Dear design office,

We equip assembly cells for small parts, and our customers want a compact six-axis industrial arm for the bench. We expect to sell about 1,500 a year.

It must reach 605 mm to the wrist centre and carry 4 kg, with the load's centre up to 80 mm ahead of the tool flange and 50 mm off its axis. Stopping the load hard puts 120 N on the flange. Every axis should manage at least 250 degrees a second, and the base should turn at least 150 degrees each way. The tool has to return to a point within 0.03 mm.

Cells stand close together, so the shoulder may be at most 220 mm wide, and no cable may hang outside the arm. Two fitters lift it into place, so keep it under 32 kg. The halls are dry; IP40 is enough.

The steel bench has four M10 threads on a 128 mm square and two 6 mm pins, 92 mm apart and 66 mm in front of the centre. Tools follow ISO 9409-1-31.5-4-M5. Our separate controller feeds 200 V motors of 1,400 W in all, 24 V for brakes and 5 V for encoders. Its cable ends in a heavy-duty size 16B plug with 72 poles.

If power fails the arm must not drop, and it must still know its position afterwards. If control fails, the base, shoulder and elbow axes must meet something solid. What is damaged by that must be replaceable.

Each arm comes with a pointer for touching reference posts. Its tip should lie 75 to 100 mm off the last axis and 100 to 135 mm ahead of the flange.

The maker has its own machining, paint and assembly shops. It buys from foundries, forges, moulders, sheet metal and extrusion firms, printing bureaus, harness and board makers, and the usual drive suppliers.

Regards,
Product management, assembly cells

# The design

**What the load asks of each joint**

The worst static pose is the arm stretched level. The load's centre is then 305 + 300 + 70 + 80 = 755 mm from the shoulder axis J2, and 4 kg gives 30 N m there. For the links with their drives I budget 7.6 kg for the upper arm, 3.5 for the elbow, 1.8 for the forearm and 1.6 for the wrist. At their distances they add about 41 N m, so J2 must hold 71 N m. By the same sum the elbow axis J3 holds 29 N m. At the wrist the load sits 158 mm from the centre, which with the wrist's own weight asks 6.7 N m of J4 and J5. J6 sees 2 N m.

A hard stop puts 120 N at the load's centre: 91 + 41 = 132 N m at J2, 65 at J3, 19 at J4 and J5, and 6 at J6. J1 carries no weight, but it swings about 4 kg m² when the arm is stretched.

**Gears without play, and motors that fit across the arm**

Planetary gears are robust, but 3 arc minutes of backlash at 755 mm is 0.66 mm, and we may have 0.03. I choose strain wave gears on all six axes, each with a crossed roller bearing at its output. They are standard gear sets in housings built to our drawing, so that their depth suits the narrow shoulder.

With 0.75 for efficiency, and motor torque taken at 3,000 rpm, I rate each axis within what both motor and gear give:

- J1: 600 W, ratio 120. (1.91 - 0.65 seal drag) x 120 x 0.75 = 113 N m; the gear limits it to 67 rated, and I hold the peak to 137, because its output screws hold 154 by friction.
- J2: 400 W, ratio 120. The motor gives 114; the gear limits it to 87 rated, and I hold the peak to 167.
- J3: 150 W, ratio 100 and a 33:30 belt. Rated 36, peak 82.
- J4: 150 W, ratio 50 and a 32:20 belt. (0.48 x 1.6 - 0.27 seal drag) x 50 x 0.75 = 18.7 N m, but the motor is shut inside the elbow, so I rate the axis at 8.9, with 26 peak.
- J5: 50 W, ratio 80 and a 36:28 belt. Rated 7.8, peak 23.
- J6: 50 W, ratio 50. Rated 5.4, peak 16.

The motors add up to the controller's 1,400 W. At about 5,700 rpm they give 283 degrees a second at J1 and J2, the slowest axes, and 680 at J6. Each has a spring-closed brake and an absolute encoder, whose count a battery in the base keeps.

A motor in line with its gear is simplest, so I try that first. At J2 the gear's output face lies 85 mm to one side of the middle. Gear, motor flange and 400 W motor take 46 + 6 + 92 mm and end 59 mm to the other side, where the 38 mm encoder dips into a hollow stub of 62 bore. It fits, and the wires pass round it. A 600 W motor would be 22 mm longer and stick out past the stub's head into their path.

At J3 gear and motor alone would end 86 mm out, beyond a prong whose face is at 62. At J5 it would run through the place of the J6 motor. Both motors therefore lie across the links, with a belt along one prong. J1 and J4 must keep their centres open for wires, so their motors stand beside hollow gears. J6 has room in line.

**Forks, with the wires through the idle side**

J2, J3 and J5 could hang from one side on the gear's bearing alone. I use forks instead. The gear sits in the link between the prongs and turns it against one of them. The other prong holds a thin ball bearing on a hollow steel stub, through which the harness passes. Both seats of a fork are bored in one set-up. The ball bearing's outer ring floats, so it doesn't fight the gear's bearing.

A turned hub joins each gear's output to its fork. The J2 hub is C45 steel. Ten M4 screws on a 109 circle take 167 / 0.0545 / 10 = 306 N each at peak; 3 kN of preload and friction of 0.15 give 450. The hardest-worked circle is J3's, where eight M4 screws on 36 mm join hub and gear. They take 82 / 0.018 / 8 = 569 N each, so they are tightened to 4.5 kN in the gear's steel, which gives 675. The M6 screws in the middle of the J2 hub have button heads, because a cap head would end 96 mm out and the cover's inside is at 95.5. The J3 and J5 hubs are 7075 aluminium.

**Six castings and their skins**

The links are hollow and closed nearly all round. Dies couldn't draw such rooms, and milling them from solid would waste most of the block. At 1,500 a year I take sand castings in A356 with cores: walls of about 5 mm, 1.5 degrees of draft, and 2.5 mm of stock where the mill cuts. The outer flanks over gears, stubs and belts stay open for assembly. Moulded ABS covers with 2.5 mm walls close them, and steel sleeves take the screws' clamping force. Hatches where a flat or a single curve will do are laser-cut sheet.

The foot takes the bench's four M10 bolts. With the arm over a corner, the J2 peak alone pulls one of them with up to 167 / 0.181 = 920 N, and they go 11 mm into the steel. The J1 motor hangs from a bare 6 mm aluminium plate, which leads its heat into four bosses of the base.

**Stops**

At stall, J1 presses on its stop with 137 / 0.097 = 1.4 kN. A rigid stop would pass a full-speed crash on to the castings. I make it a finger of soft S355, 12 wide and 19 high. Stall bends it to about 100 MPa over a 33 mm lever. In a runaway it bends at about 8 kN, or at 7.1 kN with the steel's least yield of 345 MPa, so 19 mm of stroke takes up at least 7.1 x 19 = 135 J. With a ratio of 80, J1 would bring 172: at 425 degrees a second some 145 J of arm, load and rotor, 35 of them in the rotor, and up to 137 x 0.019 / 0.097 = 27 J from a motor that still drives. A stronger finger would press harder on lug and boss, so I gear J1 down to 120 instead. At 283 degrees a second, or 4.94 rad/s, arm and load bring 4 x 4.94 x 4.94 / 2 = 49 J, the rotor the same 35 and the motor 27, which makes 111. That holds only if the J1 inverter is itself limited to 4.8 A, which gives (4.8 / 4.2 x 1.91 - 0.65) x 120 x 0.75 = 138 N m. At 9 A the motor would press with 310 N m and add 61 J, and the finger can't take the 145 J that this makes. Two M8 bolts release it for replacement. J2 and J3 meet urethane buffers. J5 has a screw tip in a groove.

**Harness**

Sixty-five fine-stranded wires rise through J1 in an acetal liner of 23 bore, and 26 go on through J4 in one of 12.5. They are tied on both sides of each joint they cross and lie loose between, so they twist along J1, J3 and J4, bend in a bow at J2 and wind in one loose turn at J5. Five small plug pairs behind a lid on the elbow part the forearm's wiring from the arm's, and each plug passes the J4 liner.

**Building and servicing it**

The J1 gear goes into the base from above. The base is then turned over for belt and motor. Shoulder, upper arm, elbow and forearm follow in turn, each fork joint getting its gear and hub before its stub. The upper arm has set screws in its clamping holes before it goes into the shoulder's fork. The rubber plugs in the zeroing holes come out when a joint is zeroed. The wrist is built aside with J6 in it. Wiring is finished once all joints stand, then the covers go on. The J4 belt is reached through the elbow's side, and its motor comes out through the back. The battery comes out with its own lid.

**The pointer**

An aluminium bracket centres in the flange's 20 mm recess, is clocked by its 5 mm pin, and takes the four M5 screws. It carries a steel rod 88 mm off the axis, with its tip 119 mm ahead.

**Check against the brief**

- Reach 605 mm: met, 305 + 300.
- 4 kg at the stated centre: met on torque. The closest are J2 at 71 of 87 N m and J5 at 6.7 of 7.8. The life of the gears' bearings is to be tested.
- 120 N: met as a brief pull, within the peak torques. Missed in a hard stop at full stretch, where the links must be braked too: J1 would need 4 x 40 = 160 N m of its 137, and J2 132 + 1.8 x 27 = 181 of its 167. The controller has to brake more gently there.
- 250 degrees a second: met, 283 at the slowest axis.
- Base travel of 150 degrees: met, 170 each way.
- Return within 0.03 mm: to be tested.
- Shoulder width of 220 mm: met, 196 over the covers.
- No outside cable: met for the arm's own wiring, from the plug at the base to the wrist. Missed for a tool that needs wires or air: none run inside, so its lines must be tied along the outside. I ask the buyer whether the cells' tools need such lines; if so, room for them in the J1 and J4 liners has to be worked out, which may take larger gears.
- Under 32 kg: met, 28.4 kg with pointer and plug.
- IP40: to be tested. Cover seams are 0.7 mm, but the running gaps are as wide as the 1 mm test wire or wider: 1 mm under the turret, 2 at J2 and J3, 3 at J4 and 1.5 at J5. Sealed gears and bearings stand behind them, so the gaps can stay. Four 6.6 mm clamping holes at J2 and three 3 mm zeroing holes would let the wire through to the wiring, so set screws close the first and rubber plugs the others.
- Bench: the bolts are met, with four 11 mm holes on a 128 mm square. The 6 mm pin holes lie 92 mm apart and 66 mm in front, but both are round. I ask the buyer how closely the pins' spacing is held; if it isn't close enough, one hole must become a slot.
- Tool flange, plug and 1,400 W: met, with four M5 on 31.5 mm round a 20 mm recess and a 5 mm pin hole, a 16B socket of 72 poles, and 600 + 400 + 2 x 150 + 2 x 50 W.
- Holding and position after a power cut: provided by brakes and battery; to be tested.
- Solid stops: fitted on J1, J2 and J3. The J1 finger can take 135 J, and a runaway brings 111 with the J1 inverter limited to 4.8 A. At J2, arm and load alone bring the same 49 J, and what the buffers of J2 and J3 and the castings under them can take isn't worked out yet; if it is too little, the buffers must grow. Finger and buffers can be unscrewed and replaced. The crash on the J1 finger and on the buffers is to be tested.
- Pointer: met, 88 and 119 mm.

Some weak spots remain. The J4 motor's heat limits that axis to about half of what motor and belt could give. The life of the twisting wires needs an endurance run. A crash on the J1 finger sends about 400 N m through the J1 gear and its output screws, because the rotor must stop too, so gear, screws and dowel may have to be replaced with the finger. The screws hold only 154 of that by friction; what the rest does to the dowel's hole in the shoulder casting has to be worked out. J4 and J6 rely on the controller for their limits, and the J1 stop can't be set to a smaller angle. With the pointer fitted, J5 can't use its full 120 degrees at every J6 angle: the rod's tail would swing into the forearm, so the taught motions must keep clear of that.

**What comes next**

The model that follows has no room for tool lines yet. Five points hold up its release:

1. Work out the load on the J2 and J3 buffers and on the J1 dowel's hole, then crash all three stops.
2. Try the wire at each running gap.
3. Get the buyer's answer on tool lines and bench pins before patterns are made.
4. Measure the return to a point, and cut the power under full load.
5. Run the gears' bearings and the twisting wires for their life.

design.py (build123d, millimetres) builds the pieces and their assembly, and ends with product, the parts list, where each made piece names the folder of its shop programs. Its other words: bodies: what moves as one, the first standing still; joins: how the copies of a body hold; joints: a tree, each at 0 in the pose drawn; stops: copies that meet at the end of a range; couples: gears, screws, belts and cables; order: each copy with the way it comes from, and how far; show: about six seconds of the product at work; stands: false if it is held, hung or bolted down; mounted: what a wall, door or bench holds; yearly: how many are made in a year; spec: the ratings, loads, sizes and flows of such a product; drives: what moves each axis; tools: tool points with their payload; harnesses: wires and cables with their ends, holds and runs, cut to length; tolerances: datums, sizes and fits that matter, by piece. Part 1 of 5:

FILE: design.py
"""Six-axis industrial arm of 605 reach and 4 kg payload, with a pointer on its flange.

Each link is drawn in its own frame, as if the arm stood straight up: z along the link, x forward.
The gears of J2, J3 and J5 lie on the -y side (DRIVE), the harness runs on the +y side (IDLE).
"""

import math
from bisect import bisect
from collections import namedtuple
from functools import cache
from itertools import accumulate

from build123d import *


# ---------------------------------------------------------------- axes
SHOULDER_HEIGHT, UPPER_ARM, ELBOW_OFFSET, FOREARM, FLANGE_REACH = 345, 305, -10, 300, 70
POSE = {"J1": 64.5, "J2": -45.5, "J3": 121.5, "J4": -40, "J5": 0, "J6": -22}
TRAVEL = {"J1": (-170, 170), "J2": (-120, 120), "J3": (-125, 155), "J4": (-270, 270), "J5": (-120, 120), "J6": (-360, 360)}
DRIVE, IDLE = -1, 1
SIDES = (DRIVE, IDLE)

BENCH = 11  # the bench top: the foot bolts go so far into it, and end at z = 0
ORIGIN = Location()
BASE = Pos(0, 0, BENCH)  # its front looks along -y
SHOULDER = BASE * Rot(0, 0, POSE["J1"] - 90)
ARM = SHOULDER * Pos(0, 0, SHOULDER_HEIGHT) * Rot(0, POSE["J2"], 0)
ELBOW = ARM * Pos(0, 0, UPPER_ARM) * Rot(0, POSE["J3"], 0)
FORK = ELBOW * Pos(ELBOW_OFFSET, 0, FOREARM) * Rot(0, 0, POSE["J4"])
WRIST = FORK * Rot(0, POSE["J5"], 0)
TOOL = WRIST * Pos(0, 0, FLANGE_REACH) * Rot(0, 0, POSE["J6"])
FRAMES = {"base": BASE, "shoulder": SHOULDER, "upper arm": ARM, "elbow": ELBOW, "forearm": FORK, "wrist": WRIST, "flange": TOOL}

# ---------------------------------------------------------------- shop sizes
DRAFT = 1.5  # of castings and mouldings
LEAN = math.tan(math.radians(DRAFT))
STOCK = 2.5  # on cast faces that are machined
LEAD_IN = 0.5
EDGE_BREAK = 0.4  # round the milled faces of base and upper arm; it is cut, but not drawn
FIT, J2_FIT, HUB_PLAY = 0.03, 0.07, 0.1  # off the diameter of a spigot, of J2's large one, and of a hub, which follows its gear
MOTOR_FIT = 0.01  # off the pilot of a flange that centres a motor, and the wave generator on its shaft, in a gear
TIGHT = 0.01  # k5 under a support bearing's inner ring; the outer ring floats in a plain H7 bore
COVER_WALL = 2.5
PITCH = {2.5: 0.45, 3: 0.5, 4: 0.7, 5: 0.8, 6: 1, 8: 1.25, 10: 1.5}
CLEARANCE = {2.5: 2.9, 3: 3.4, 4: 4.5, 5: 5.5, 6: 6.6, 8: 9, 10: 11}
DRILL_POINT = 140
CAP, BUTTON, SUNK, GRUB = "ISO4762", "ISO7380", "ISO10642", "ISO4026"
# Screw heads: diameter, height, key.
HEADS = {
    CAP: {2.5: (4.5, 2.5, 2), 3: (5.5, 3, 2.5), 4: (7, 4, 3), 5: (8.5, 5, 4), 6: (10, 6, 5), 8: (13, 8, 6), 10: (16, 10, 8)},
    BUTTON: {3: (5.7, 1.65, 2), 4: (7.6, 2.2, 2.5), 5: (9.5, 2.75, 3), 6: (10.5, 3.3, 4)},
    SUNK: {3: (6.72, 1.86, 2), 4: (8.96, 2.48, 2.5), 5: (11.2, 3.1, 3)},
    GRUB: {3: (3, 0, 1.5), 8: (8, 0, 4)},
}
SLEEVES = {3: (3.2, 4.5), 4: (4.3, 6)}  # bore and outside of the sprung compression limiters in the moulded covers, without their seams

# ---------------------------------------------------------------- bought drive parts
# Parallel keys DIN 6885 A. A hub's blind bore stops on the shaft's end, and a countersunk screw through its end wall holds it there.
# The 8 shafts of 100 W and more have the 3 key that is usual on servo motors.
# sunk: in the shaft; screw: thread, length; wall: at the end of the hub; boss: the hub's diameter.
Keying = namedtuple("Keying", "width length sunk screw wall boss")
KEY_5, KEY_3, KEY_2 = Keying(5, 16, 3, (5, 12), 4, 24), Keying(3, 10, 1.8, (3, 8), 2.5, 15), Keying(2, 8, 1.2, (3, 8), 2.5, 14)
KEY_SETBACK = 0.5

# AC servo motors with brake and absolute encoder. Flange, pilot and shaft are the usual 40 and 60 sizes.
# lengths: flange, stator, brake, encoder; grams: case, rotor, brake, encoder. Those of short robot builds, not of one catalogue
Servo = namedtuple("Servo", "watts amps frame corner pilot pcd screw lengths encoder_d shaft_d shaft key grams")
SERVO_600 = Servo(600, 4.2, 60, 80, 50, 70, 4, (7, 67, 24, 16), 38, 14, 25, KEY_5, (1130, 420, 380, 70))
SERVO_400 = Servo(400, 2.6, 60, 80, 50, 70, 4, (7, 45, 24, 16), 38, 14, 25, KEY_5, (760, 290, 380, 70))
SERVO_150 = Servo(150, 1.3, 40, 53, 30, 46, 3, (5, 62, 23, 14), 36, 8, 19, KEY_3, (400, 130, 170, 40))
SERVO_50 = Servo(50, 0.6, 40, 53, 30, 46, 3, (5, 31, 22, 14), 36, 8, 12, KEY_2, (220, 70, 160, 40))
LARGE_SERVOS = (SERVO_600, SERVO_400)
SERVO_PILOT, SOCKET_HEIGHT, SOCKET_APART = 2.5, 3, 14
# Sockets by their plugs: length, width, depth.
PLUGS = {"JST GH 6": (9, 4.4, 3.2), "JST PA 6": (14.2, 5.5, 4.7), "Micro-Fit 2x3": (10.1, 7.1, 6.2)}

# Strain wave units that the gear maker builds to the robot's drawing: a standard gear set, whose circular spline
# is one ring with the outer race of the crossed roller bearing. Only the sets have catalogue sizes and ratings.
# J1 to J4 have the long cup; J5 and J6 have the short cup of size 17, a set of 60 x 12.5.
# J2 and J6 are open behind, toward their motors; the others are sealed, with input bearings of their own.
# Depths count down from the output face. cup: depth of the flexspline's rim; flange: diameter, top, seat;
# body: diameter, depth; bolts, out_bolts: circle, count, thread; output: diameter, depth;
# shaft: diameter, bore, top, depth; grams: housing, output, wave generator.
Gear = namedtuple("Gear", "size ratio torque cup flange body nose bolts output out_bolts shaft grams")
GEARS = {
    "J1": Gear(25, 120, 67, 42.5, (115, 12, 21), (90, 48.5), 90, (102, 12, 4), (76, 11), (57, 12, 4), (35, 29, 1, 54.5), (1428, 420, 200)),
    "J2": Gear(25, 120, 87, 45, (94, 11, 46), (94, 46), 76, (86, 12, 4), (66, 13), (44, 8, 6), (24, 14, 23, 46), (1000, 430, 170)),
    "J3": Gear(20, 100, 40, 37, (70, 15, 40), (40, 45), 56, (63, 12, 3), (48, 9), (36, 8, 4), (8, 0, -18, 37), (480, 185, 115)),
    "J4": Gear(17, 50, 16, 34, (80, 9, 16), (60, 40), 62, (72, 12, 3), (54, 9), (40, 8, 3), (21, 17, 1, 42.5), (500, 160, 90)),
    "J5": Gear(17, 80, 15, 19.5, (60, 6.5, 18.5), (47, 22), 48, (54, 8, 3), (41, 6), (32, 6, 3), (8, 0, -9.5, 19.5), (160, 75, 65)),
    "J6": Gear(17, 50, 11, 17.5, (61, 12.5, 19.5), (61, 19.5), 48, (54, 8, 3), (36, 6), (28.5, 6, 3), (14, 8, 13, 24), (130, 65, 65)),
}
HOLLOW, IN_LINE, SIDE_DRIVEN = ("J1", "J4"), ("J2", "J6"), ("J3", "J5")
GEAR_NOSE, GEAR_PILOT, GEAR_RACE, GEAR_CUP, GEAR_PLAY = 3.2, 1, 1.2, 0.5, 0.04
# A hollow shaft ends in a tapped collar, which centres its pulley in a recess; the pulley is screwed on cold.
InputEnd = namedtuple("InputEnd", "d pcd count size")
INPUT_ENDS, PULLEY_RECESS = {"J1": InputEnd(42, 35.5, 6, 3), "J4": InputEnd(27, 22, 4, 2.5)}, 1.5
GEAR_RINGS = {"J2": 75, "J6": 45}  # bores of the O-rings under the open units
RING_CORD, RING_GROOVE = 1.5, (2.1, 1.15)

# Toothed belts. teeth: of the belt, the gear's pulley and the motor's pulley.
# Each pulley has one flange, the two on opposite sides, so that a belt goes on without being lifted over one.
Belt = namedtuple("Belt", "kind pitch width teeth land depth back flange")
BELTS = {
    "J1": Belt("HTD 5M", 5, 9, (60, 32, 32), 0.57, 2.1, 1.1, 1.5),
    "J3": Belt("HTD 3M", 3, 9, (125, 33, 30), 0.38, 1.15, 0.8, 1),
    "J4": Belt("HTD 3M", 3, 9, (44, 32, 20), 0.38, 1.15, 0.8, 1),
    "J5": Belt("GT2", 2, 6, (132, 36, 28), 0.25, 0.75, 0.4, 1),
}
BELT_PLANES = {"J1": 141, "J3": 78, "J4": 108.5, "J5": 50.8}
BELT_PLAY = 0.5  # a pulley is so much wider on each side

# Hollow stubs in the support bearings of the idle sides. bearing: number, outside, width, grams.
Stub = namedtuple("Stub", "d bore spigot seat head pcd count first bearing")
STUBS = {
    "J2": Stub(80, 62, 66, 55, (85, 3), 73, 6, 0, (6816, 100, 10, 150)),
    "J3": Stub(40, 23, 26, 49, (43.5, 2), 33, 4, 45, (6808, 52, 7, 32)),
    "J5": Stub(30, 15, 18, 29.5, (33.5, 2), 23.5, 4, 45, (6806, 42, 7, 25)),
}
STUB_SPIGOT, STUB_NOTCH = 4.5, 22
SPACER_PLAY = 0.2  # a spacer keeps each inner ring by the stub's head

# Hubs that join a gear's output to the fork round it. spigot: outside, inside, length; rise: of the output above the rim's seat.
Hub = namedtuple("Hub", "d rim spigot rise web eye pcd size angles")
HUBS = {
    "J2": Hub(118, 4, (100, 95.5, 4), 14, 5, 24, 109, 4, range(16, 360, 36)),
    "J3": Hub(91, 5, (76, 72, 4), 1, 4, 24, 84, 3, [a for a in range(52, 360, 30) if a != 142]),
    "J5": Hub(78, 4, (65, 61.5, 3), 2.5, 3, 17, 71.6, 3, range(0, 360, 60)),
}
HUB_CONE = (10, 8)  # across and high: the J2 hub's cup follows the dome of the cover

# Dowels that clock each gear's output and each hub's rim: diameter, angle on the bolt circle.
OUTPUT_DOWELS = {"J1": (4, 75), "J2": (4, 22.5), "J3": (4, 22.5), "J4": (3, 157.5), "J5": (3, 90), "J6": (3, 22)}
RIM_DOWELS = {"J2": (4, 34), "J3": (3, 67), "J5": (3, 30)}
DOWEL_PLAY = (0.6, 0.02)  # along and across the radial slot that a dowel enters beside a pilot or a first dowel

# J1 to J5 are mastered at 0 with a pin through reamed holes in their two links, J6 by the flange's pin hole.
ZERO_PIN, ZERO_BOSS, J4_ZERO = 3, 14, 159
ZERO_HOLES = {"J1": (78, 180), "J2": (55, 106), "J3": (34, 90), "J5": (27, 90)}  # radius, angle

# ---------------------------------------------------------------- base
FOOT, FOOT_HEIGHT, FOOT_CORNER, FOOT_BOLTS, FOOT_BLEND = 149, 17, 6, 128, 12
FOOT_WASHER = (10.5, 20, 2)
FOOT_PINS = [(-46, -66), (46, -66)]  # 6 H7
BASE_HEIGHT, BASE_LOW_R, BASE_MID_R, TURRET_R = 181, 71.5, 83.5, 89
BASE_WALL, BASE_DECK, BASE_FLOOR = 6, 10, 12
NECK_WIDTH, BOX_WIDTH, BOX_FRONT, BOX_BACK, BOX_TOP, BOX_EDGE = 106, 146, 97, 158, 167, 8
BOX_WINDOW, PANEL, PANEL_THICK, PANEL_MID = (120, 136), (144, 160), 3, 83
HATCH_D, HATCH_PLATE, HATCH_THICK, HATCH_SUNK, HATCH_PCD = 118, 138, 2, 5, 128
HATCH_BACK, TONGUE, TONGUE_SCREWS = 107, (99, 118), (112.5, 30)  # the hatch and its plate run on under the motor
# The J1 stop is a finger of soft steel whose head is sunk in a solid boss. Its padded dog meets the shoulder's lug at 172 degrees.
# In a runaway the finger bends at 7 to 8 kN, which the lug bears, and takes up the 111 J of arm, load, rotor and motor in 19 of stroke;
# it is then replaced
STOP_Y, STOP_SEAT, STOP_HEAD, STOP_BOLTS = 140, 164, (64, 20, 13), 44
STOP_FINGER, STOP_DOG, STOP_PAD = (12, 48, 19), (7.7, 8, 26), (10, 8, 2)  # width, reach, height; tip, taper, height
STOP_BOSS, STOP_ROOM = (80, 151, 171), ((60, 30), 24)  # width, underside, top; where the finger swings, and its throat
GROUND_AT = (105, 8)  # a terminal screw on each side of the box
GROUND_SEAT = (14, 1.5, 8.5)  # a bare milled flat under its head: width, depth, radius of the run-out
# On the panel, as seen from behind. The connector has the sizes of a heavy-duty housing 16B.
SOCKET_AT, SOCKET_FLANGE, SOCKET_HOLES, SOCKET_CUTOUT, SOCKET_BODY = (2, -27), (113, 43, 4), (103, 32), (86, 36), (93, 43, 28)
CONTACTS, CONTACT_PITCH = (12, 6), (5.8, 4.6)  # columns and rows of the insert
HOOD_HEIGHT, SOCKET_INSERT, CLINCH_NUT = 72, 10, (5.4, 7.9, 2)
GLAND_AT, GLAND_FLATS, GLAND_NUT, GLAND_LENGTH, GLAND_BORE = 47, 36, 26, 32, 20  # M32
BOARD, BOARD_AT, BOARD_HOLES, BOARD_POST, POST_D = (72, 56, 1.6), (20, 35), (64, 48), 5, 4.2
BATTERY_AT, BATTERY_WINDOW, BATTERY_LID, BATTERY_TRAY, CELL = (-39, 34), (34, 56), (42, 72), (31, 50, 3), (14.5, 33.5)
BATTERY_PLUG_AT = (7, -12, -22)  # the plug pair lies behind the pack, and follows it out through the window
J1_PLATE, J1_PLATE_SEAT = (91, 17, 104, 6), 130.5  # width, front, back, thickness; it leads the motor's heat into the base
J1_BOSSES, J1_BOSS_D, GAUGE_EYE = (77, 30), 15, (34, 36, 6)  # a spring gauge pulls on the two eyes to tension the belt
J1_WASHER, J1_BOSS_TAP = (5.3, 10, 1), 11.6  # the washers bridge the plate's slots

# ---------------------------------------------------------------- shoulder
TURRET_UNDERSIDE, COVER_SEAM, SEAM_GAP = 182, 207, 0.7
CHEEK_R, CHEEK_IN, CHEEK_OUT, CHEEK_CROWN, CHEEK_FULL = 66.5, 59, 71, 98, 13
# z, back, front, half width, fullness behind and in front
SHOULDER_ROWS = [
    (TURRET_UNDERSIDE - 20, -TURRET_R, TURRET_R, TURRET_R, 2, 2),
    (202, -TURRET_R, TURRET_R, TURRET_R, 2, 2),
    (226, -64, 88.5, 90, 3.2, 2.1),
    (248, -47, 86, 92, 7, 2.6),
    (264, -44, 79, 93.5, 10, 4),
    (280, -46, 70.5, 95, 12, 7),
    (298, -53, 66.5, 96.5, CHEEK_FULL, 11),
    (322, -62.5, CHEEK_R, 97.6, CHEEK_FULL, CHEEK_FULL),
    (SHOULDER_HEIGHT, -CHEEK_R, CHEEK_R, CHEEK_CROWN, CHEEK_FULL, CHEEK_FULL),
]
SADDLE_MID, SADDLE_TOP, SADDLE_SLOPE, SADDLE_BLEND = 245, 263, 30, 7
SCOOP_X, SCOOP_SLOPE, SCOOP_R = 69, 48, 120  # the saddle runs out forward in a hollow
SADDLE_WINDOW, SADDLE_PLATE, SADDLE_CORNER = (84, 74), (100, 96, 2), 4
SADDLE_HOLES, SADDLE_HOLES_AT = (22, 86), -33  # low on the slope, where a driver passes the upper arm's drum
SHOULDER_WALL, SHOULDER_FLOOR, SPOT_FACE = 6, 8, (9, 2)
WING_X, WING_TOP, WING_SEAT = 42, 259, 44  # the covers wrap forward round the turret
WING_SEAM, SEAM_GROOVE = ((38, 205), (58, 261)), 0.8  # the seam ahead of each cheek is a groove in one cover
LUG_R, LUG_WIDTH, LUG_TOP = 103, 14, 213
OVAL_AT, OVAL_SIZE, OVAL_SEAT, OVAL_THICK, OVAL_PITCH = (-14, 211), (23, 11.5), 90, 2, 13
CHEEK_SCREWS = [(58.5 * math.cos(math.radians(a)), SHOULDER_HEIGHT + 58.5 * math.sin(math.radians(a))) for a in range(-2, 215, 72)]
NECK_SCREWS = [(53, 269), (-33, 246), (20, 215)]
HEEL_SCREWS, WING_SCREWS = [(-43, 215)], [(70, 216), (70, 248)]

# ---------------------------------------------------------------- upper arm
Disc = namedtuple("Disc", "x z r")
DRUM, KNUCKLE = Disc(0, 0, 65), Disc(0, UPPER_ARM, 51)
ARM_FRONT_R, ARM_BACK_R = -258, 720  # hollow in front, bowed behind
ARM_SIDE, ARM_EDGE, PRONG_IN, PRONG_OUT, ARM_CROWN = 57, 3, 52.5, 62, 90
BELLY = Disc(-27.3, 172, 45.5)  # lower end of the long covers
PLATE_FROM, PLATE_TO, PLATE_THICK = 70, 142, 4
CROTCH, CROTCH_BLEND = [(37, 120), (-7.5, 216), (-100, 146.5)], 18  # clears the elbow at both ends of J3
ARM_WALL, BULKHEAD, MOTOR_WINDOW = 5, 9, (44, 48)
CLAMP_HOLES = [(20, 56), (-42, 44), (-45, 123)]  # bolt the arm to the mill's table; the first two open into J2's gap, and locked set screws close them
ARM_COVER_SCREWS = [(40.5, 319), (-35, 329.5), (20.5, 241), (-55, 255), (10, 173), (-64, 181)]
PLATE_SCREWS = [(10, 128), (22, 78), (-67, 126), (-60, 78)]
LIFTING_EYE = (-76.5, 140)  # an M8 thread in the back, above the centre of mass

# ---------------------------------------------------------------- elbow
ELBOW_SIDE, ELBOW_HUB_R, ELBOW_NOSE, ELBOW_BACK, J4_OUTPUT = 50.5, 50.5, 162, 50, 157
# z, top, underside (from the J4 axis), half width, fullness above and below
ELBOW_ROWS = [
    (0, -52.5, 48, 48.5, 3.8, 3.8),
    (30, -53, 49, 48.5, 3.9, 3.9),
    (60, -53, 50, 48.5, 4, 4),
    (100, -53, 47.5, 48.5, 4, 3.4),
    (146, -52, 46.5, 48, 3.5, 2.8),
    (ELBOW_NOSE + STOCK, -49.5, 45.5, 46.5, 2.7, 2.1),
]
ELBOW_WALL, NOSE_BORE, ELBOW_FLAT = 4.5, 83, 40
# The J4 motor comes out through the hatch in the back; belt and link plugs are reached through the one in the idle side
ELBOW_HATCH, ELBOW_WINDOW, ELBOW_PLATE, ELBOW_HOLES = (-3.5, 11.5), (55, 55), (62, 75, 2), (36, 65)
BELT_HATCH, BELT_LID_SEAT, BELT_LID, BELT_LID_HOLES = (-12, 89), 45.5, (58, 76, 2), (48, 66)
BELT_WINDOWS = [((50, 40), (-12.5, 77.5)), ((18, 46), (3.5, 94))]  # size, middle
LEDGE_AT, LEDGE = (18.5, 2, -28), (10, 36)  # for the earth screw and the tie bracket
STOP_HOLES, BUFFER_SEAT = (108, 17), 44.5  # along the elbow, to each side; below the J4 axis

# ---------------------------------------------------------------- forearm and wrist
FORK_TIP_R, FORK_HALF, FORK_ROOT, FORK_WAIST, FORK_CORNER = 44.5, 42.5, -135, -75, 9
FORK_IN, FORK_OUT, FORK_CROWN, FORK_CROTCH, RIDGE_FLANK = 32, 41, 59, -71, 10
FORK_PANEL = (24, -126, -32, 2)  # raised on each cover: half width, from, to, height
FORK_PANEL_BEND = 1.5  # inside its edge; the outside has one wall more
DRESS_AT, DRESS_SADDLE, DRESS_HOLE = -84, (22, 14, 9), -118  # for the lines of a tool: a tie saddle above, a bright screw below
FORK_WALL, FORK_FLOOR, FORK_SPIGOT, FORK_ACCESS = 5, 7, 66, 48
FORK_COVER_SCREWS = [(0, 38.5), (38, -20), (-38, -20), (34, -128), (-34, -128)]
WRIST_SIDE, WRIST_HALF, WRIST_END_HALF, WRIST_FRONT, WRIST_BACK, WRIST_EDGE, CAP_HEIGHT = 30.5, 40.5, 36, 36, -33, 9, 24
WRIST_PASSAGE, WRIST_CORNER, J6_DOWELS, CAP_HOLES = (42, 41), 5.5, 27, (58, 30)
WRIST_RELIEF, WRIST_RELIEF_DEPTH = (43, 43), 6  # clears the corners of the J6 motor's flange
WRIST_PLATE, WRIST_PLATE_R, WRIST_PLATE_HOLES = (50, 42, 2), 124, (40, 33)  # the curved lid on the wrist's underside
WRIST_WINDOW = (28, 28)

# ---------------------------------------------------------------- end stops, 1 to 3 degrees beyond the controller's limits
Buffer = namedtuple("Buffer", "d height size stud")  # urethane, bonded to a steel disc with a stud
SADDLE_BUFFER, CROTCH_BUFFER, ELBOW_BUFFER = Buffer(20, 8, 6, 8), Buffer(12, 6, 4, 6), Buffer(10, 8, 4, 6)
BUFFER_SUNK = 2  # each stands on a spot face, whose height is measured from the joint's bores
SADDLE_BUFFERS = ((61, 36), (-63, 25))  # in front and down the slope: along, to each side
CROTCH_BUFFERS = (71, 17)  # down the back slope, to each side
WRIST_STOP_R, WRIST_GROOVE = 27, (121, 8, 3.5)  # the tip of a screw runs in a groove: angle each way, width, depth
WRIST_STOP_WASHER = (6.4, 10, 0.7)

# ---------------------------------------------------------------- small made pieces
J2_ADAPTER, J6_ADAPTER, J6_SPIGOT = 6, 8, 1.2  # the J6 motor's threads are blind; the locker seals those of J2 against the grease
SLIDE_PLATE, SLIDE_SLOTS, SLIDE_TRAVEL = (61, 44, 3), (52, 22), 6  # motor plates of J3 and J5
SLIDE_WASHER, SLIDE_TAP = (3.2, 7, 0.5), 6  # the washers bridge their slots
# The J4 motor's aluminium plate slides on a rib of the elbow, which takes its heat
J4_BELT_TURN, J4_PLATE_SEAT, J4_PLATE_THICK, J4_TRAVEL, J4_WASHER = 168, 100, 6, 2, (4.3, 9, 0.8)
J4_EAR, J4_EAR_AT, J4_SCREWS, J4_RIB = (29, 17), (-19, 28.5), (13, 31), (25, 14)  # its part on the rib; screws: apart, y; rib: width, depth
J4_NOTCH = (19, 12)  # round the liner, and the gap from there to the pilot
LINERS = {"J1": (27, 23, 84, 33), "J4": (16, 12.5, 66, 33)}  # outside, bore, length, collar; what the harness is tied to keeps the collar down
LINER_COLLAR, DOWEL = 2, 10
Tie = namedtuple("Tie", "reach height width thick")  # a bracket for the harness; reach: from hole to leg
SHORT_TIE, LONG_TIE, ELBOW_TIE, TIE_CORNER = Tie(7.5, 14, 7, 1.5), Tie(11, 78, 10, 3), Tie(22, 32, 8, 2), 3
ELBOW_TIE_HOLES, ELBOW_TIE_FINGER = 11, 15  # this one has two screws, and a finger that points along J3

# ---------------------------------------------------------------- tool flange ISO 9409-1-31.5-4-M5, and the pointer
FLANGE_D, FLANGE_THICK, FLANGE_PCD, FLANGE_RECESS, FLANGE_PIN = 40, 6.5, 31.5, 20, 5  # the recess is free right through
FLANGE_SCREWS, FLANGE_WELL = (75, 105, 165, 195, 255, 285), (6, 3.5)  # its own screws, sunk between the threads
POINTER_OFFSET, POINTER_D, POINTER_SHANK, POINTER_TAIL, POINTER_TIP, POINTER_CONE = 88, 8, 7.95, -20, 119, 24
BRACKET_THICK, BRACKET_HUB, BRACKET_END, BRACKET_SPIGOT = 9, 46, 22, 2.5
HOLDER_D, HOLDER_NECK, HOLDER_TOP = 18, 12, 67


# ================================================================ where things lie, in the frames of their links
FLIP = Rot(180, 0, 0)


def facing(point, way, x_dir=(1, 0, 0)):
    return Plane(point, x_dir, way).location


def on_side(side, y, points=((0, 0),)):
    """Places on a link's flank that look outward."""
    return [facing((x, side * y, z), (0, side, 0)) for x, z in points]


def around(centre, pcd, angles):
    return [centre * Rot(0, 0, angle) * Pos(pcd / 2, 0, 0) for angle in angles]


def spread(count, first=0):
    return [first + 360 * k / count for k in range(count)]


def corners(centre, size):
    return [centre * Pos(i * size[0] / 2, j * size[1] / 2, 0) for i in (-1, 1) for j in (-1, 1)]


def lifted(places, height):
    return [place * Pos(0, 0, height) for place in places]


def turned_like(place, other):
    return Location(place.position, other.orientation)


def belt_layout(belt):
    """Pitch radii of the gear's and the motor's pulley, their distance, and the slant of the runs."""
    large, small = (teeth * belt.pitch / math.tau for teeth in belt.teeth[1:])
    free = belt.teeth[0] * belt.pitch - math.pi * (large + small)
    distance = (free + math.sqrt(free**2 - 8 * (large - small) ** 2)) / 4
    return large, small, distance, math.asin((large - small) / distance)


def pulley_turns(belt):
    """How far each pulley is turned so that its grooves meet the belt's teeth."""
    _, small, distance, slant = belt_layout(belt)
    over = distance * math.cos(slant) % belt.pitch
    return [Rot(0, 0, 90 + math.degrees(turn - slant)) for turn in (0, over / small)]


BELT_SPANS = {joint: belt_layout(belt)[2] for joint, belt in BELTS.items()}
J1_OUTPUT = BASE_HEIGHT + GEARS["J1"].flange[2]
FORK_SEAT = J4_OUTPUT - FOREARM

# The joints with a fork: the link of the fork, the link inside it, the joint's height in the first, and the fork's outer faces.
Fork = namedtuple("Fork", "outer inner z face")
FORKS = {
    "J2": Fork("shoulder", "upper arm", SHOULDER_HEIGHT, CHEEK_OUT),
    "J3": Fork("upper arm", "elbow", UPPER_ARM, PRONG_OUT),
    "J5": Fork("forearm", "wrist", 0, FORK_OUT),
}
HUB_AT = {joint: on_side(DRIVE, fork.face, [(0, fork.z)])[0] for joint, fork in FORKS.items()}
BEARING_AT = {joint: on_side(IDLE, fork.face, [(0, fork.z)])[0] for joint, fork in FORKS.items()}
STUB_AT = {joint: on_side(IDLE, stub.seat)[0] for joint, stub in STUBS.items()}

GEAR_LINK = {"J1": "base", "J2": "upper arm", "J3": "elbow", "J4": "elbow", "J5": "wrist", "J6": "wrist"}
GEAR_AT = {
    "J1": Pos(0, 0, J1_OUTPUT) * Rot(0, 0, 90),
    "J4": Pos(ELBOW_OFFSET, 0, J4_OUTPUT) * Rot(0, 0, 180),
    "J6": Pos(0, 0, FLANGE_REACH - FLANGE_THICK),
    **{joint: on_side(DRIVE, fork.face + HUBS[joint].rise)[0] for joint, fork in FORKS.items()},
}
GEAR_FIRST = {"J1": 15, "J2": 0, "J3": 0, "J4": 15, "J5": 22.5, "J6": 22.5}  # angle of the first flange hole
OUTPUT_AT = {
    "J1": ("shoulder", Pos(0, 0, J1_OUTPUT) * Rot(0, 0, 15)),
    "J4": ("forearm", Pos(0, 0, FORK_SEAT) * Rot(0, 0, 45)),
    "J6": ("flange", Pos(0, 0, -FLANGE_THICK)),
    **{joint: (fork.outer, HUB_AT[joint] * Pos(0, 0, HUBS[joint].rise)) for joint, fork in FORKS.items()},
}

# A belt's place is the middle of the gear's pulley, with x toward the motor.
BELT_AT = {
    "J1": Pos(0, 0, BELT_PLANES["J1"]) * Rot(0, 0, 90),
    "J3": on_side(DRIVE, BELT_PLANES["J3"], [(0, UPPER_ARM)])[0] * Rot(0, 0, -90 + math.degrees(math.asin(BELLY.x / BELT_SPANS["J3"]))),
    "J4": Pos(ELBOW_OFFSET, 0, BELT_PLANES["J4"]) * Rot(0, 0, J4_BELT_TURN),
    "J5": on_side(DRIVE, BELT_PLANES["J5"])[0] * Rot(0, 0, -90),
}
J3_MOTOR_Z = UPPER_ARM - math.sqrt(BELT_SPANS["J3"] ** 2 - BELLY.x**2)
J1_PLATE_AT = Pos(0, 0, J1_PLATE_SEAT - J1_PLATE[3]) * Rot(0, 0, 90)
J4_PLATE_AT = turned_like(BELT_AT["J4"] * Pos(BELT_SPANS["J4"], 0, J4_PLATE_SEAT - J4_PLATE_THICK - BELT_PLANES["J4"]), ORIGIN)
J1_TIE = Pos(23, 0, 0) * Rot(0, 180, 0)  # on the J1 motor plate

Motor = namedtuple("Motor", "servo link at")
MOTORS = {
    "J1": Motor(SERVO_600, "base", J1_PLATE_AT * Pos(BELT_SPANS["J1"], 0, 0)),
    "J2": Motor(SERVO_400, "upper arm", GEAR_AT["J2"] * Pos(0, 0, -GEARS["J2"].flange[2] - J2_ADAPTER) * Rot(0, 0, 90)),
    "J3": Motor(SERVO_150, "upper arm", on_side(DRIVE, PRONG_OUT, [(BELLY.x, J3_MOTOR_Z)])[0]),
    "J4": Motor(SERVO_150, "elbow", J4_PLATE_AT),
    "J5": Motor(SERVO_50, "forearm", on_side(DRIVE, FORK_OUT, [(0, -BELT_SPANS["J5"])])[0]),
    "J6": Motor(SERVO_50, "wrist", Pos(0, 0, WRIST_FRONT)),
}
PULLEY_AT = {
    joint: [BELT_AT[joint] * Pos(x, 0, 0) * turn for x, turn in zip((0, BELT_SPANS[joint]), pulley_turns(belt))] for joint, belt in BELTS.items()
}

# The keyed ends of the shafts. at: the middle of the end face, with x toward the key.
ShaftEnd = namedtuple("ShaftEnd", "body at d key")
SHAFT_ENDS = {}
for joint, (servo, _, place) in MOTORS.items():
    place = turned_like(place, PULLEY_AT[joint][1]) if joint in BELTS else place
    SHAFT_ENDS[f"{joint} motor"] = ShaftEnd(f"{joint} rotor", place * Pos(0, 0, servo.shaft), servo.shaft_d, servo.key)
    if joint in SIDE_DRIVEN:
        place = turned_like(OUTPUT_AT[joint][1], PULLEY_AT[joint][0]) * Pos(0, 0, -GEARS[joint].shaft[2])
        SHAFT_ENDS[f"{joint} input"] = ShaftEnd(f"{joint} input", place, GEARS[joint].shaft[0], servo.key)

PANEL_AT = facing((0, BOX_BACK, PANEL_MID), (0, 1, 0), (-1, 0, 0))
SOCKET_PLACE = PANEL_AT * Pos(*SOCKET_AT, PANEL_THICK)
INSERT_BACK = Pos(0, 0, -SOCKET_INSERT) * FLIP
LID_AT = PANEL_AT * Pos(*BATTERY_AT, PANEL_THICK)
BOARD_PLACE = PANEL_AT * Pos(*BOARD_AT, -BOARD_POST) * Rot(0, 180, 0)
EARTH_LUG = 0.8  # a toothed ring lug, which bites through to the metal
EARTHS = {
    "base": Pos(42, 126, BASE_FLOOR),
    "shoulder": on_side(IDLE, CHEEK_OUT, [(36, 286)])[0],
    "upper arm": on_side(IDLE, PRONG_OUT, [(-48, 236)])[0] * Rot(0, 0, -90),
    "elbow": Pos(LEDGE_AT) * Pos(0, 11, 0) * FLIP * Rot(0, 0, 90),
    "forearm": on_side(IDLE, FORK_OUT, [(14, -56)])[0] * Rot(0, 0, -90),
    "wrist": Pos(26, 0, WRIST_BACK) * FLIP * Rot(0, 0, 65),
}
STOP_AT = Pos(0, STOP_Y, STOP_SEAT)
STOP_PADS = [
    Pos(side * STOP_DOG[0] / 2, -STOP_FINGER[1], STOP_DOG[2] - STOP_PAD[1] / 2)
    * Rot(0, 0, -side * STOP_DOG[1])
    * facing((0, STOP_PAD[0] / 2 + 1, 0), (side, 0, 0), (0, 1, 0))
    for side in SIDES
]
HATCH_AT = Pos(0, 0, HATCH_SUNK) * FLIP
SADDLE_AT = Pos(0, 0, SADDLE_MID) * Rot(0, -SADDLE_SLOPE, 0)
SADDLE_KNEE = (SADDLE_TOP - SADDLE_MID) / math.sin(math.radians(SADDLE_SLOPE))  # up the slope, to where it levels
FLOOR_AT = Pos(0, 0, J1_OUTPUT + SHOULDER_FLOOR)
ELBOW_FLAT_AT = Pos(0, 0, -ELBOW_FLAT) * FLIP
ELBOW_PLATE_AT = Pos(*ELBOW_HATCH) * ELBOW_FLAT_AT
BELT_LID_AT = on_side(IDLE, BELT_LID_SEAT, [BELT_HATCH])[0]
ELBOW_TIE_AT = Pos(LEDGE_AT) * Pos(0, -6, 0) * Rot(0, 0, 180)
CAP_AT = Pos(0, 0, WRIST_BACK) * FLIP
WRIST_PLATE_AT = facing((WRIST_HALF - WRIST_PLATE[2], 0, 0), (1, 0, 0), (0, 0, 1))
WRIST_ROLL = Pos(0, 0, -WRIST_PLATE_R) * Rot(90, 0, 0)  # the axis of its curve
WRIST_PLATE_SPOTS = [
    Pos(0, j * WRIST_PLATE_HOLES[1] / 2, -WRIST_PLATE_R) * Rot(0, i * math.degrees(WRIST_PLATE_HOLES[0] / 2 / WRIST_PLATE_R), 0) * Pos(0, 0, WRIST_PLATE_R)
    for i in SIDES
    for j in SIDES
]
WRIST_STOP_AT = on_side(IDLE, FORK_OUT, [(0, -WRIST_STOP_R)])[0]
DRESS_PLACE = facing((-FORK_HALF, 0, DRESS_AT), (-1, 0, 0), (0, 0, 1))
HOLDER_AT = Pos(-POINTER_OFFSET, 0, 0)
HOLDER_SCREW = Pos(0, 0, 0.6 * HOLDER_TOP) * Rot(0, -90, 0)
TIE_MOUNTS = {
    "shoulder": on_side(IDLE, CHEEK_OUT, [(-4, 266)])[0] * Rot(0, 0, 90),
    "upper arm": on_side(IDLE, PRONG_OUT, [(-24, 212)])[0] * Rot(0, 0, 90),
    "forearm": on_side(IDLE, FORK_OUT, [(-9, -66)])[0] * Rot(0, 0, 90),
}
MOUNT_SADDLE = (9, 5)  # from the screw, high
ROOT_MOUNT = Rot(0, 0, 112.5) * Pos(19, 0, FORK_SEAT + FORK_FLOOR) * Rot(0, 0, 180)  # between two of the J4 output screws


def pair(place, along, aside):
    return [place * Pos(along, side * aside, 0) for side in SIDES]


CROTCH_FALL = Vector(CROTCH[2]) - Vector(CROTCH[1])
CROTCH_BACK = facing((CROTCH[1][0], 0, CROTCH[1][1]), (CROTCH_FALL.Y, 0, -CROTCH_FALL.X), (CROTCH_FALL.X, 0, CROTCH_FALL.Y))
ELBOW_UNDER = facing((ELBOW_OFFSET + BUFFER_SEAT, 0, 0), (1, 0, 0), (0, 0, 1))
Buffers = namedtuple("Buffers", "body sizes spots")
BUFFERS = {
    "Saddle buffer": Buffers("shoulder", SADDLE_BUFFER, lifted(pair(Pos(0, 0, SADDLE_TOP), *SADDLE_BUFFERS[0]) + pair(SADDLE_AT, *SADDLE_BUFFERS[1]), -BUFFER_SUNK)),
    "Crotch buffer": Buffers("upper arm", CROTCH_BUFFER, lifted(pair(CROTCH_BACK, *CROTCH_BUFFERS), -BUFFER_SUNK)),
    "Elbow buffer": Buffers("elbow", ELBOW_BUFFER, pair(ELBOW_UNDER, *STOP_HOLES)),
}

# A dowel stands half in the piece that it is pressed into; spots: on the joint face.
Dowels = namedtuple("Dowels", "body pressed_in d spots")
CASTINGS = {"shoulder": "Shoulder", "upper arm": "Upper arm", "forearm": "Forearm"}
DOWELS = {
    "Wrist dowel": Dowels("wrist", "Wrist housing", 3, around(MOTORS["J6"].at, 2 * J6_DOWELS, (0, 180))),
    "Tool dowel": Dowels("flange", "Pointer bracket", FLANGE_PIN, around(ORIGIN, FLANGE_PCD, [0])),
}
# An output dowel is pressed on the bench into the piece that its gear drives, so that no force passes the crossed roller bearing.
DRIVEN = {"J1": "Shoulder", "J4": "Forearm", "J6": "Tool flange", **{joint: f"{joint} hub" for joint in FORKS}}
for joint, (d, angle) in OUTPUT_DOWELS.items():
    link, place = OUTPUT_AT[joint]
    DOWELS[f"{joint} output dowel"] = Dowels(link, DRIVEN[joint], d, around(place, GEARS[joint].out_bolts[0], [angle]))
for joint, (d, angle) in RIM_DOWELS.items():
    link = FORKS[joint].outer
    DOWELS[f"{joint} hub dowel"] = Dowels(link, CASTINGS[link], d, around(HUB_AT[joint], HUBS[joint].pcd, [angle]))

# ================================================================ screws
# Screws that clamp metal take medium thread locker, but the earth screws stay bare. Those of the moulded covers
# have a dry nylon patch, because the liquid cracks ABS, and bear on steel sleeves
# spots: the mouths of the threads, looking toward the heads; grip: what lies between mouth and head.
Screws = namedtuple("Screws", "body standard size length grip spots")


def gear_screws(joint, length, spacer=0):
    gear = GEARS[joint]
    (_, top, seat), (pcd, count, size) = gear.flange, gear.bolts
    spots = around(GEAR_AT[joint] * Pos(0, 0, -seat - spacer), pcd, spread(count, GEAR_FIRST[joint]))
    return Screws(GEAR_LINK[joint], CAP, size, length, seat - top + spacer, spots)


def output_spots(joint, place=ORIGIN):
    pcd, count, _ = GEARS[joint].out_bolts
    return around(place, pcd, FLANGE_SCREWS if joint == "J6" else spread(count))


def output_screws(joint, length, grip, standard=CAP):
    link, place = OUTPUT_AT[joint]
    return Screws(link, standard, GEARS[joint].out_bolts[2], length, grip, output_spots(joint, place))


def hub_screws(joint, length, standard=CAP):
    hub = HUBS[joint]
    return Screws(FORKS[joint].outer, standard, hub.size, length, hub.rim, around(HUB_AT[joint], hub.pcd, hub.angles))


def stub_screws(joint, length):
    stub, fork = STUBS[joint], FORKS[joint]
    spots = around(STUB_AT[joint], stub.pcd, spread(stub.count, stub.first))
    return Screws(fork.inner, BUTTON, 3, length, fork.face - stub.seat + stub.head[1], spots)


def motor_screws(joint, length):
    servo, link, place = MOTORS[joint]
    return Screws(link, CAP, servo.screw, length, servo.lengths[0], around(place * FLIP, servo.pcd, spread(4, 45)))


def pulley_screws(joint, length):
    (_, pcd, count, size), belt = INPUT_ENDS[joint], BELTS[joint]
    spots = around(PULLEY_AT[joint][0] * Pos(0, 0, belt.width / 2 + BELT_PLAY + belt.flange) * FLIP, pcd, spread(count))
    return Screws(f"{joint} input", CAP, size, length, belt.width + 2 * BELT_PLAY + belt.flange, spots)


def both_sides(y, points):
    return on_side(DRIVE, y, points) + on_side(IDLE, y, points)


SCREWS = {
    "Foot bolt": Screws("base", CAP, 10, 30, FOOT_HEIGHT + FOOT_WASHER[2], corners(ORIGIN, (FOOT_BOLTS, FOOT_BOLTS))),
    "Stop bolt": Screws("base", CAP, 8, 20, 7, around(STOP_AT, STOP_BOLTS, (0, 180))),
    "Ground screw": Screws("base", BUTTON, 5, 8, 0, [facing((side * (BOX_WIDTH / 2 - GROUND_SEAT[1]), *GROUND_AT), (side, 0, 0), (0, 1, 0)) for side in SIDES]),
    "Bottom plate screw": Screws("base", BUTTON, 4, 8, HATCH_THICK, around(HATCH_AT, HATCH_PCD, (45, 135)) + pair(HATCH_AT * Rot(0, 0, -90), *TONGUE_SCREWS)),
    "Panel screw": Screws("base", BUTTON, 4, 10, PANEL_THICK, [PANEL_AT * Pos(x, y, 0) for x in (-66, 66) for y in (-73, 0, 73)]),
    "Socket screw": Screws("base", BUTTON, 4, 10, SOCKET_FLANGE[2], corners(SOCKET_PLACE, SOCKET_HOLES)),
    "Hood screw": Screws("base", CAP, 4, 12, 6, around(SOCKET_PLACE * Pos(0, 0, SOCKET_BODY[2]), SOCKET_BODY[1] + 10, (90, 270))),
    "Battery lid screw": Screws("base", BUTTON, 3, 6, PANEL_THICK, around(LID_AT, BATTERY_WINDOW[1] + 7, (90, 270))),
    "Battery screw": Screws("base", BUTTON, 3, 6, BATTERY_TRAY[2], around(LID_AT * FLIP, BATTERY_TRAY[1] - 8, (90, 270))),
    "Board screw": Screws("base", BUTTON, 3, 6, BOARD[2], corners(BOARD_PLACE, BOARD_HOLES)),
    "Earth screw": Screws("base", CAP, 4, 10, EARTH_LUG, [EARTHS["base"]]),
    "Shoulder earth screw": Screws("shoulder", CAP, 4, 6, EARTH_LUG, [EARTHS["shoulder"]]),
    "Upper arm earth screw": Screws("upper arm", CAP, 4, 6, EARTH_LUG, [EARTHS["upper arm"]]),
    "Elbow earth screw": Screws("elbow", CAP, 3, 6, EARTH_LUG, [EARTHS["elbow"]]),
    "Forearm earth screw": Screws("forearm", CAP, 3, 6, EARTH_LUG, [EARTHS["forearm"]]),
    "Wrist earth screw": Screws("wrist", CAP, 3, 6, EARTH_LUG, [EARTHS["wrist"]]),
    **{f"{name} end screw": Screws(end.body, SUNK, *end.key.screw, end.key.wall, [end.at]) for name, end in SHAFT_ENDS.items()},
    **{f"{joint} pulley screw": pulley_screws(joint, 16) for joint in HOLLOW},
    "J1 gear screw": gear_screws("J1", 16),
    "J1 output screw": output_screws("J1", 16, SHOULDER_FLOOR),
    "J1 motor screw": motor_screws("J1", 12),
    "J1 plate screw": Screws("base", CAP, 5, 16, J1_PLATE[3] + J1_WASHER[2], corners(Pos(0, BELT_SPANS["J1"], J1_PLATE_SEAT) * FLIP, J1_BOSSES)),
    "Saddle plate screw": Screws("shoulder", BUTTON, 3, 8, SADDLE_PLATE[2], corners(SADDLE_AT * Pos(SADDLE_HOLES_AT, 0, 0), SADDLE_HOLES)),
    "Shoulder cover screw": Screws("shoulder", CAP, 4, 16, 10, both_sides(CHEEK_OUT, CHEEK_SCREWS + NECK_SCREWS)),
    "Shoulder skirt screw": Screws("shoulder", CAP, 4, 10, 4, both_sides(CHEEK_OUT, HEEL_SCREWS) + both_sides(WING_SEAT, WING_SCREWS)),
    "Oval plate screw": Screws("shoulder", BUTTON, 5, 10, OVAL_THICK, both_sides(OVAL_SEAT, [(OVAL_AT[0] + i * OVAL_PITCH, OVAL_AT[1]) for i in (-1, 1)])),
    "J2 gear screw": gear_screws("J2", 50, J2_ADAPTER),
    "J2 output screw": output_screws("J2", 16, HUBS["J2"].web, BUTTON),
    "J2 hub screw": hub_screws("J2", 12),
    "J2 stub screw": stub_screws("J2", 25),
    "J2 motor screw": motor_screws("J2", 12),
    "Arm cover screw": Screws("upper arm", CAP, 4, 25, 18, both_sides(PRONG_OUT, ARM_COVER_SCREWS)),
    "Arm plate screw": Screws("upper arm", SUNK, 4, 10, PLATE_THICK, both_sides(ARM_SIDE - PLATE_THICK, PLATE_SCREWS)),
    "Clamping hole screw": Screws("upper arm", GRUB, 8, 8, 0, both_sides(ARM_SIDE, CLAMP_HOLES[:2])),
    "J3 gear screw": gear_screws("J3", 30),
    "J3 output screw": output_screws("J3", 10, HUBS["J3"].web),
    "J3 hub screw": hub_screws("J3", 12),
    "J3 stub screw": stub_screws("J3", 20),
    "J3 motor screw": motor_screws("J3", 8),
    "J3 plate screw": Screws("upper arm", CAP, 3, 8, SLIDE_PLATE[2] + SLIDE_WASHER[2], corners(MOTORS["J3"].at, SLIDE_SLOTS)),
    "Elbow plate screw": Screws("elbow", BUTTON, 3, 6, ELBOW_PLATE[2], corners(ELBOW_PLATE_AT, ELBOW_HOLES)),
    "Belt lid screw": Screws("elbow", BUTTON, 3, 6, BELT_LID[2], corners(BELT_LID_AT, BELT_LID_HOLES)),
    "J4 gear screw": gear_screws("J4", 12),
    "J4 output screw": output_screws("J4", 12, FORK_FLOOR),
    "J4 motor screw": motor_screws("J4", 10),
    "J4 plate screw": Screws("elbow", CAP, 4, 16, J4_PLATE_THICK + J4_WASHER[2], around(Pos(J4_EAR_AT[0], J4_SCREWS[1], J4_PLATE_SEAT) * FLIP, J4_SCREWS[0], (0, 180))),
    "Forearm cover screw": Screws("forearm", CAP, 3, 12, 7, both_sides(FORK_OUT, FORK_COVER_SCREWS)),
    "Tie saddle screw": Screws("forearm", BUTTON, 4, 8, 3.5, [DRESS_PLACE]),
    "Dress screw": Screws("forearm", BUTTON, 4, 6, 0, [facing((FORK_HALF, 0, DRESS_HOLE), (1, 0, 0), (0, 0, 1))]),
    "Wrist stop screw": Screws("forearm", BUTTON, 6, 14, WRIST_STOP_WASHER[2], [WRIST_STOP_AT]),
    "J5 gear screw": gear_screws("J5", 16),
    "J5 output screw": output_screws("J5", 8, HUBS["J5"].web, SUNK),
    "J5 hub screw": hub_screws("J5", 10, BUTTON),
    "J5 stub screw": stub_screws("J5", 20),
    "J5 motor screw": motor_screws("J5", 8),
    "J5 plate screw": Screws("forearm", CAP, 3, 8, SLIDE_PLATE[2] + SLIDE_WASHER[2], corners(MOTORS["J5"].at, SLIDE_SLOTS)),
    "Wrist cap screw": Screws("wrist", CAP, 3, 10, 5, corners(CAP_AT, CAP_HOLES)),
    "Wrist plate screw": Screws("wrist", BUTTON, 3, 6, WRIST_PLATE[2], [WRIST_PLATE_AT * spot for spot in WRIST_PLATE_SPOTS]),
    "J6 gear screw": gear_screws("J6", 20, J6_ADAPTER),
    "J6 output screw": output_screws("J6", 8, FLANGE_THICK - FLANGE_WELL[1]),
    "J6 motor screw": motor_screws("J6", 10),
    "Tool screw": Screws("flange", CAP, 5, 10, 4, around(Location(), FLANGE_PCD, spread(4, 45))),
    "Pointer set screw": Screws("flange", GRUB, 3, 4, 4, [HOLDER_AT * HOLDER_SCREW * Pos(0, 0, POINTER_SHANK / 2)]),
    "Base tie screw": Screws("base", BUTTON, 3, 8, LONG_TIE.thick, [J1_PLATE_AT * J1_TIE]),
    "Floor tie screw": Screws("shoulder", BUTTON, 3, 6, SHORT_TIE.thick, [FLOOR_AT * Pos(20.5, 0, 0) * Rot(0, 0, 180)]),
    "Elbow tie screw": Screws("elbow", BUTTON, 3, 8, ELBOW_TIE.thick, pair(ELBOW_TIE_AT * FLIP, 0, ELBOW_TIE_HOLES / 2)),
    "Cheek mount screw": Screws("shoulder", BUTTON, 3, 8, 3, [TIE_MOUNTS["shoulder"]]),
    "Arm mount screw": Screws("upper arm", BUTTON, 3, 8, 3, [TIE_MOUNTS["upper arm"]]),
    "Forearm mount screw": Screws("forearm", BUTTON, 3, 8, 3, [TIE_MOUNTS["forearm"]]),
    "Root mount screw": Screws("forearm", BUTTON, 3, 8, 3, [ROOT_MOUNT]),
}
SLEEVED = {f"{name} sleeve": f"{name} screw" for name in ("Shoulder cover", "Shoulder skirt", "Arm cover", "Forearm cover", "Wrist cap")}
# The screws, by their number in the ring, that also clamp a short tie bracket.
TIE_SCREWS = {"J2 stub screw": 4, "J5 stub screw": 2}
TIE_TURN = Pos(0, 0, -SHORT_TIE.thick) * Rot(0, 180, 0)

# ================================================================ outlines and sculpted bodies
ON_Z = (Align.CENTER, Align.CENTER, Align.MIN)
UNDER_Z = (Align.CENTER, Align.CENTER, Align.MAX)


def across(y):
    """The sketch plane at y, with the link's x and z as its axes."""
    return Plane.XZ.offset(-y)

def quarter(width, height, crown, full, count, lean=LEAN):
    """Points on a quarter superellipse from (width, 0) to (0, height), closer where it turns; its side leans in."""
    turns = [math.pi / 2 * (k / 300) ** 3 for k in range(301)]
    rises = [math.sin(t) ** (2 / full) for t in turns]
    pull = min(lean * height, width / 2)
    fine = [((width - pull * r) * abs(math.cos(t)) ** (2 / crown), height * r) for t, r in zip(turns, rises)]
    heads = [math.atan2(a[0] - b[0], b[1] - a[1]) for a, b in zip(fine, fine[1:])]
    bends = [abs(b - a) * (width + height) / 3 for a, b in zip(heads[:1] + heads, heads)]
    run = [0, *accumulate(math.dist(a, b) + bend for a, b, bend in zip(fine, fine[1:], bends))]
    points = [fine[0]]
    for k in range(1, count):
        reach = run[-1] * k / count
        i = bisect(run, reach) - 1
        share = (reach - run[i]) / (run[i + 1] - run[i])
        points.append(tuple(a + (b - a) * share for a, b in zip(fine[i], fine[i + 1])))
    return [*points, (0, height)]


def row_at(rows, z):
    """The row at z, on curves that pass through the given rows and never overshoot them."""
    rates = [[(v - u) / (b[0] - a[0]) for u, v in zip(a, b)] for a, b in zip(rows, rows[1:])]
    level = [1] + [0] * (len(rows[0]) - 1)
    inner = [[2 * p * q / (p + q) if p * q > 0 else 0 for p, q in zip(a, b)] for a, b in zip(rates, rates[1:])]
    slopes = [level, *inner, level]
    k = min(bisect([row[0] for row in rows], z), len(rows) - 1) - 1
    step = rows[k + 1][0] - rows[k][0]
    t = (z - rows[k][0]) / step
    ends = zip(rows[k], rows[k + 1], slopes[k], slopes[k + 1])
    return [a + (b - a) * t * t * (3 - 2 * t) + step * t * (1 - t) * (p * (1 - t) - q * t) for a, b, p, q in ends]


def steps(start, end, count):
    return [start + (end - start) * k / count for k in range(count + 1)]


def section(z, back, front, half, full_back, full_front, crown=None, lean=LEAN, x=0):
    """A level section of a link: two halves that meet on the parting plane y = 0."""
    ahead = quarter(front, half, crown or full_front, full_front, 9, lean)
    behind = quarter(-back, half, crown or full_back, full_back, 9, lean)
    points = ahead + [(-u, v) for u, v in behind[-2::-1]]
    halves = [[Vector(x + u, side * v, z) for u, v in points[::side]] for side in (IDLE, DRIVE)]
    return Face(Wire([Edge.make_spline(half, parameters=list(range(len(points)))) for half in halves]))


def bean(low, high, inset=0):
    """The upper arm's outline: two discs joined by a hollow arc in front and a full one behind."""
    a, b = Vector(low.x, low.z), Vector(high.x, high.z)
    span, along = (b - a).length, (b - a).normalized()
    arcs = []
    for radius in (ARM_FRONT_R, ARM_BACK_R):
        to_a, to_b = abs(radius - low.r), abs(radius - high.r)
        foot = (to_a**2 - to_b**2 + span**2) / (2 * span)
        centre = a + along * foot + Vector(along.Y, -along.X) * math.sqrt(to_a**2 - foot**2)
        arcs.append([centre + (p - centre).normalized() * abs(radius - inset) for p in (a, (a + b) / 2, b)])
    front, back = arcs
    top = (front[2], b + along * (high.r - inset), back[2])
    bottom = (back[0], a - along * (low.r - inset), front[0])
    return Face(Wire([Edge.make_three_point_arc(*arc) for arc in (front, top, back[::-1], bottom)]))


def paddle(tip, half, root, corner):
    """The forearm's outline: a round tip that flows into a straight shank with round corners."""
    with BuildSketch() as outline:
        with BuildLine():
            ThreePointArc((tip, 0), (0, tip), (-tip, 0))
            for hand in (-1, 1):
                Bezier((hand * tip, 0), (hand * tip, 0.6 * FORK_WAIST), (hand * half, 0.6 * FORK_WAIST), (hand * half, FORK_WAIST))
            FilletPolyline((-half, FORK_WAIST), (-half, root), (half, root), (half, FORK_WAIST), radius=corner)
        make_face()
    return outline.face()


def drafted(outline, half):
    """A body parted on y = 0 that narrows to both sides; outline(inset) is its side view."""
    with BuildPart() as body:
        loft([across(y) * outline(abs(y) * LEAN) for y in (-half, 0, half)], ruled=True)
    return body.part


def base_block(y0, y1, z1, width):
    """A block of the base, parted on x = 0, that narrows to both sides."""
    low = -STOCK - width / 2 * LEAN
    with BuildPart() as block:
        for x in (-width / 2, 0, width / 2):
            with BuildSketch(Plane.YZ.offset(x)):
                with Locations(((y0 + y1) / 2, (low + z1) / 2)):
                    Rectangle(y1 - y0 - 2 * abs(x) * LEAN, z1 - low - 2 * abs(x) * LEAN)
        loft(ruled=True)
    ends = block.edges().group_by(Axis.X)
    return block.solid(), ends[0] + ends[-1]


def column(wall, low, high):
    """The base's column, which swells toward the top."""
    with BuildPart() as body:
        with BuildSketch(Plane.YZ):
            with BuildLine():
                foot, top = (BASE_LOW_R - wall, 0), (TURRET_R - wall, BASE_HEIGHT + STOCK)
                ThreePointArc(foot, (BASE_MID_R - wall, BASE_HEIGHT / 2), top)
                Polyline(top, (0, top[1]), (0, 0), foot)
            make_face()
            with Locations((0, low)):
                Rectangle(LUG_R, high - low, align=Align.MIN, mode=Mode.INTERSECT)
            if wall:
                fillet(vertices().sort_by(Axis.X)[-2:], wall)
        revolve(axis=Axis.Z)
    return body.part


def foot_blend():
    """The cove in which the column runs out on the foot; it is hollowed round each bolt."""
    root = BASE_LOW_R + 4
    with BuildPart() as cove:
        with BuildSketch(Plane.YZ):
            with Locations((root - 2, FOOT_HEIGHT - 1)):
                Rectangle(FOOT_BLEND + 1, FOOT_BLEND + 1, align=Align.MIN)
            with Locations((root + FOOT_BLEND, FOOT_HEIGHT + FOOT_BLEND - 0.2)):
                Circle(FOOT_BLEND, mode=Mode.SUBTRACT)
        revolve(axis=Axis.Z)
        add(base_block(-FOOT / 2 - 1.5, FOOT / 2 + 1.5, BASE_HEIGHT, FOOT)[0], mode=Mode.INTERSECT)
        add([peg(spot, FOOT_WASHER[1] + 4, 0, BASE_HEIGHT) for spot in SCREWS["Foot bolt"].spots], mode=Mode.SUBTRACT)
    return cove.part


@cache
def base_skin():
    with BuildPart() as skin:
        foot, rims = base_block(-FOOT / 2 - 1.5, FOOT / 2 + 1.5, FOOT_HEIGHT + FOOT / 2 * LEAN + 0.1, FOOT)
        add(foot.fillet(FOOT_CORNER, rims.filter_by(Axis.Z)))
        split(bisect_by=Plane.XY.offset(FOOT_HEIGHT), keep=Keep.BOTTOM)
        for front, back, top, width in ((0, BOX_FRONT + BOX_EDGE, BOX_TOP - 1, NECK_WIDTH), (BOX_FRONT, BOX_BACK + STOCK + 1.5, BOX_TOP, BOX_WIDTH)):
            box, rims = base_block(front, back, top, width)
            add(box.fillet(BOX_EDGE, rims.group_by(Axis.Z)[-1]))
        add(column(0, 0, BASE_HEIGHT + STOCK))
        add(foot_blend())
        boss, rims = base_block(STOP_Y - STOP_HEAD[1], BOX_BACK + STOCK, STOP_BOSS[2], STOP_BOSS[0])
        add(boss.fillet(2, rims.group_by(Axis.Z)[-1]).split(Plane.XY.offset(STOP_BOSS[1])))
    return skin.part


@cache
def shoulder_skin(wall=0):
    """Turret and both cheeks as one body, covers included; with a wall, the room inside the covers."""
    sections = []
    for z in steps(SHOULDER_ROWS[0][0], SHOULDER_HEIGHT, 22):
        _, back, front, half, *full = row_at(SHOULDER_ROWS, z)
        _, back_above, front_above, *_ = row_at(SHOULDER_ROWS, z + 1)
        back, front = back + wall * math.hypot(1, (back_above - back) / 2), front - wall * math.hypot(1, (front_above - front) / 2)
        sections.append(section(z, back, front, half - wall, *full, crown=2, lean=LEAN * (full[0] - 2) / (CHEEK_FULL - 2)))
    for angle in steps(0, math.radians(84), 11)[1:]:
        radius, narrow = CHEEK_R - wall, math.cos(angle)
        half = (CHEEK_CROWN - wall) * narrow ** (2 / CHEEK_FULL)
        z = SHOULDER_HEIGHT + (radius - 1) * math.sin(angle)
        sections.append(section(z, -radius * narrow, radius * narrow, half, CHEEK_FULL, CHEEK_FULL, crown=2))
    with BuildPart() as skin:
        loft(sections)
        split(bisect_by=Plane.XY.offset(TURRET_UNDERSIDE - STOCK))
    return skin.part
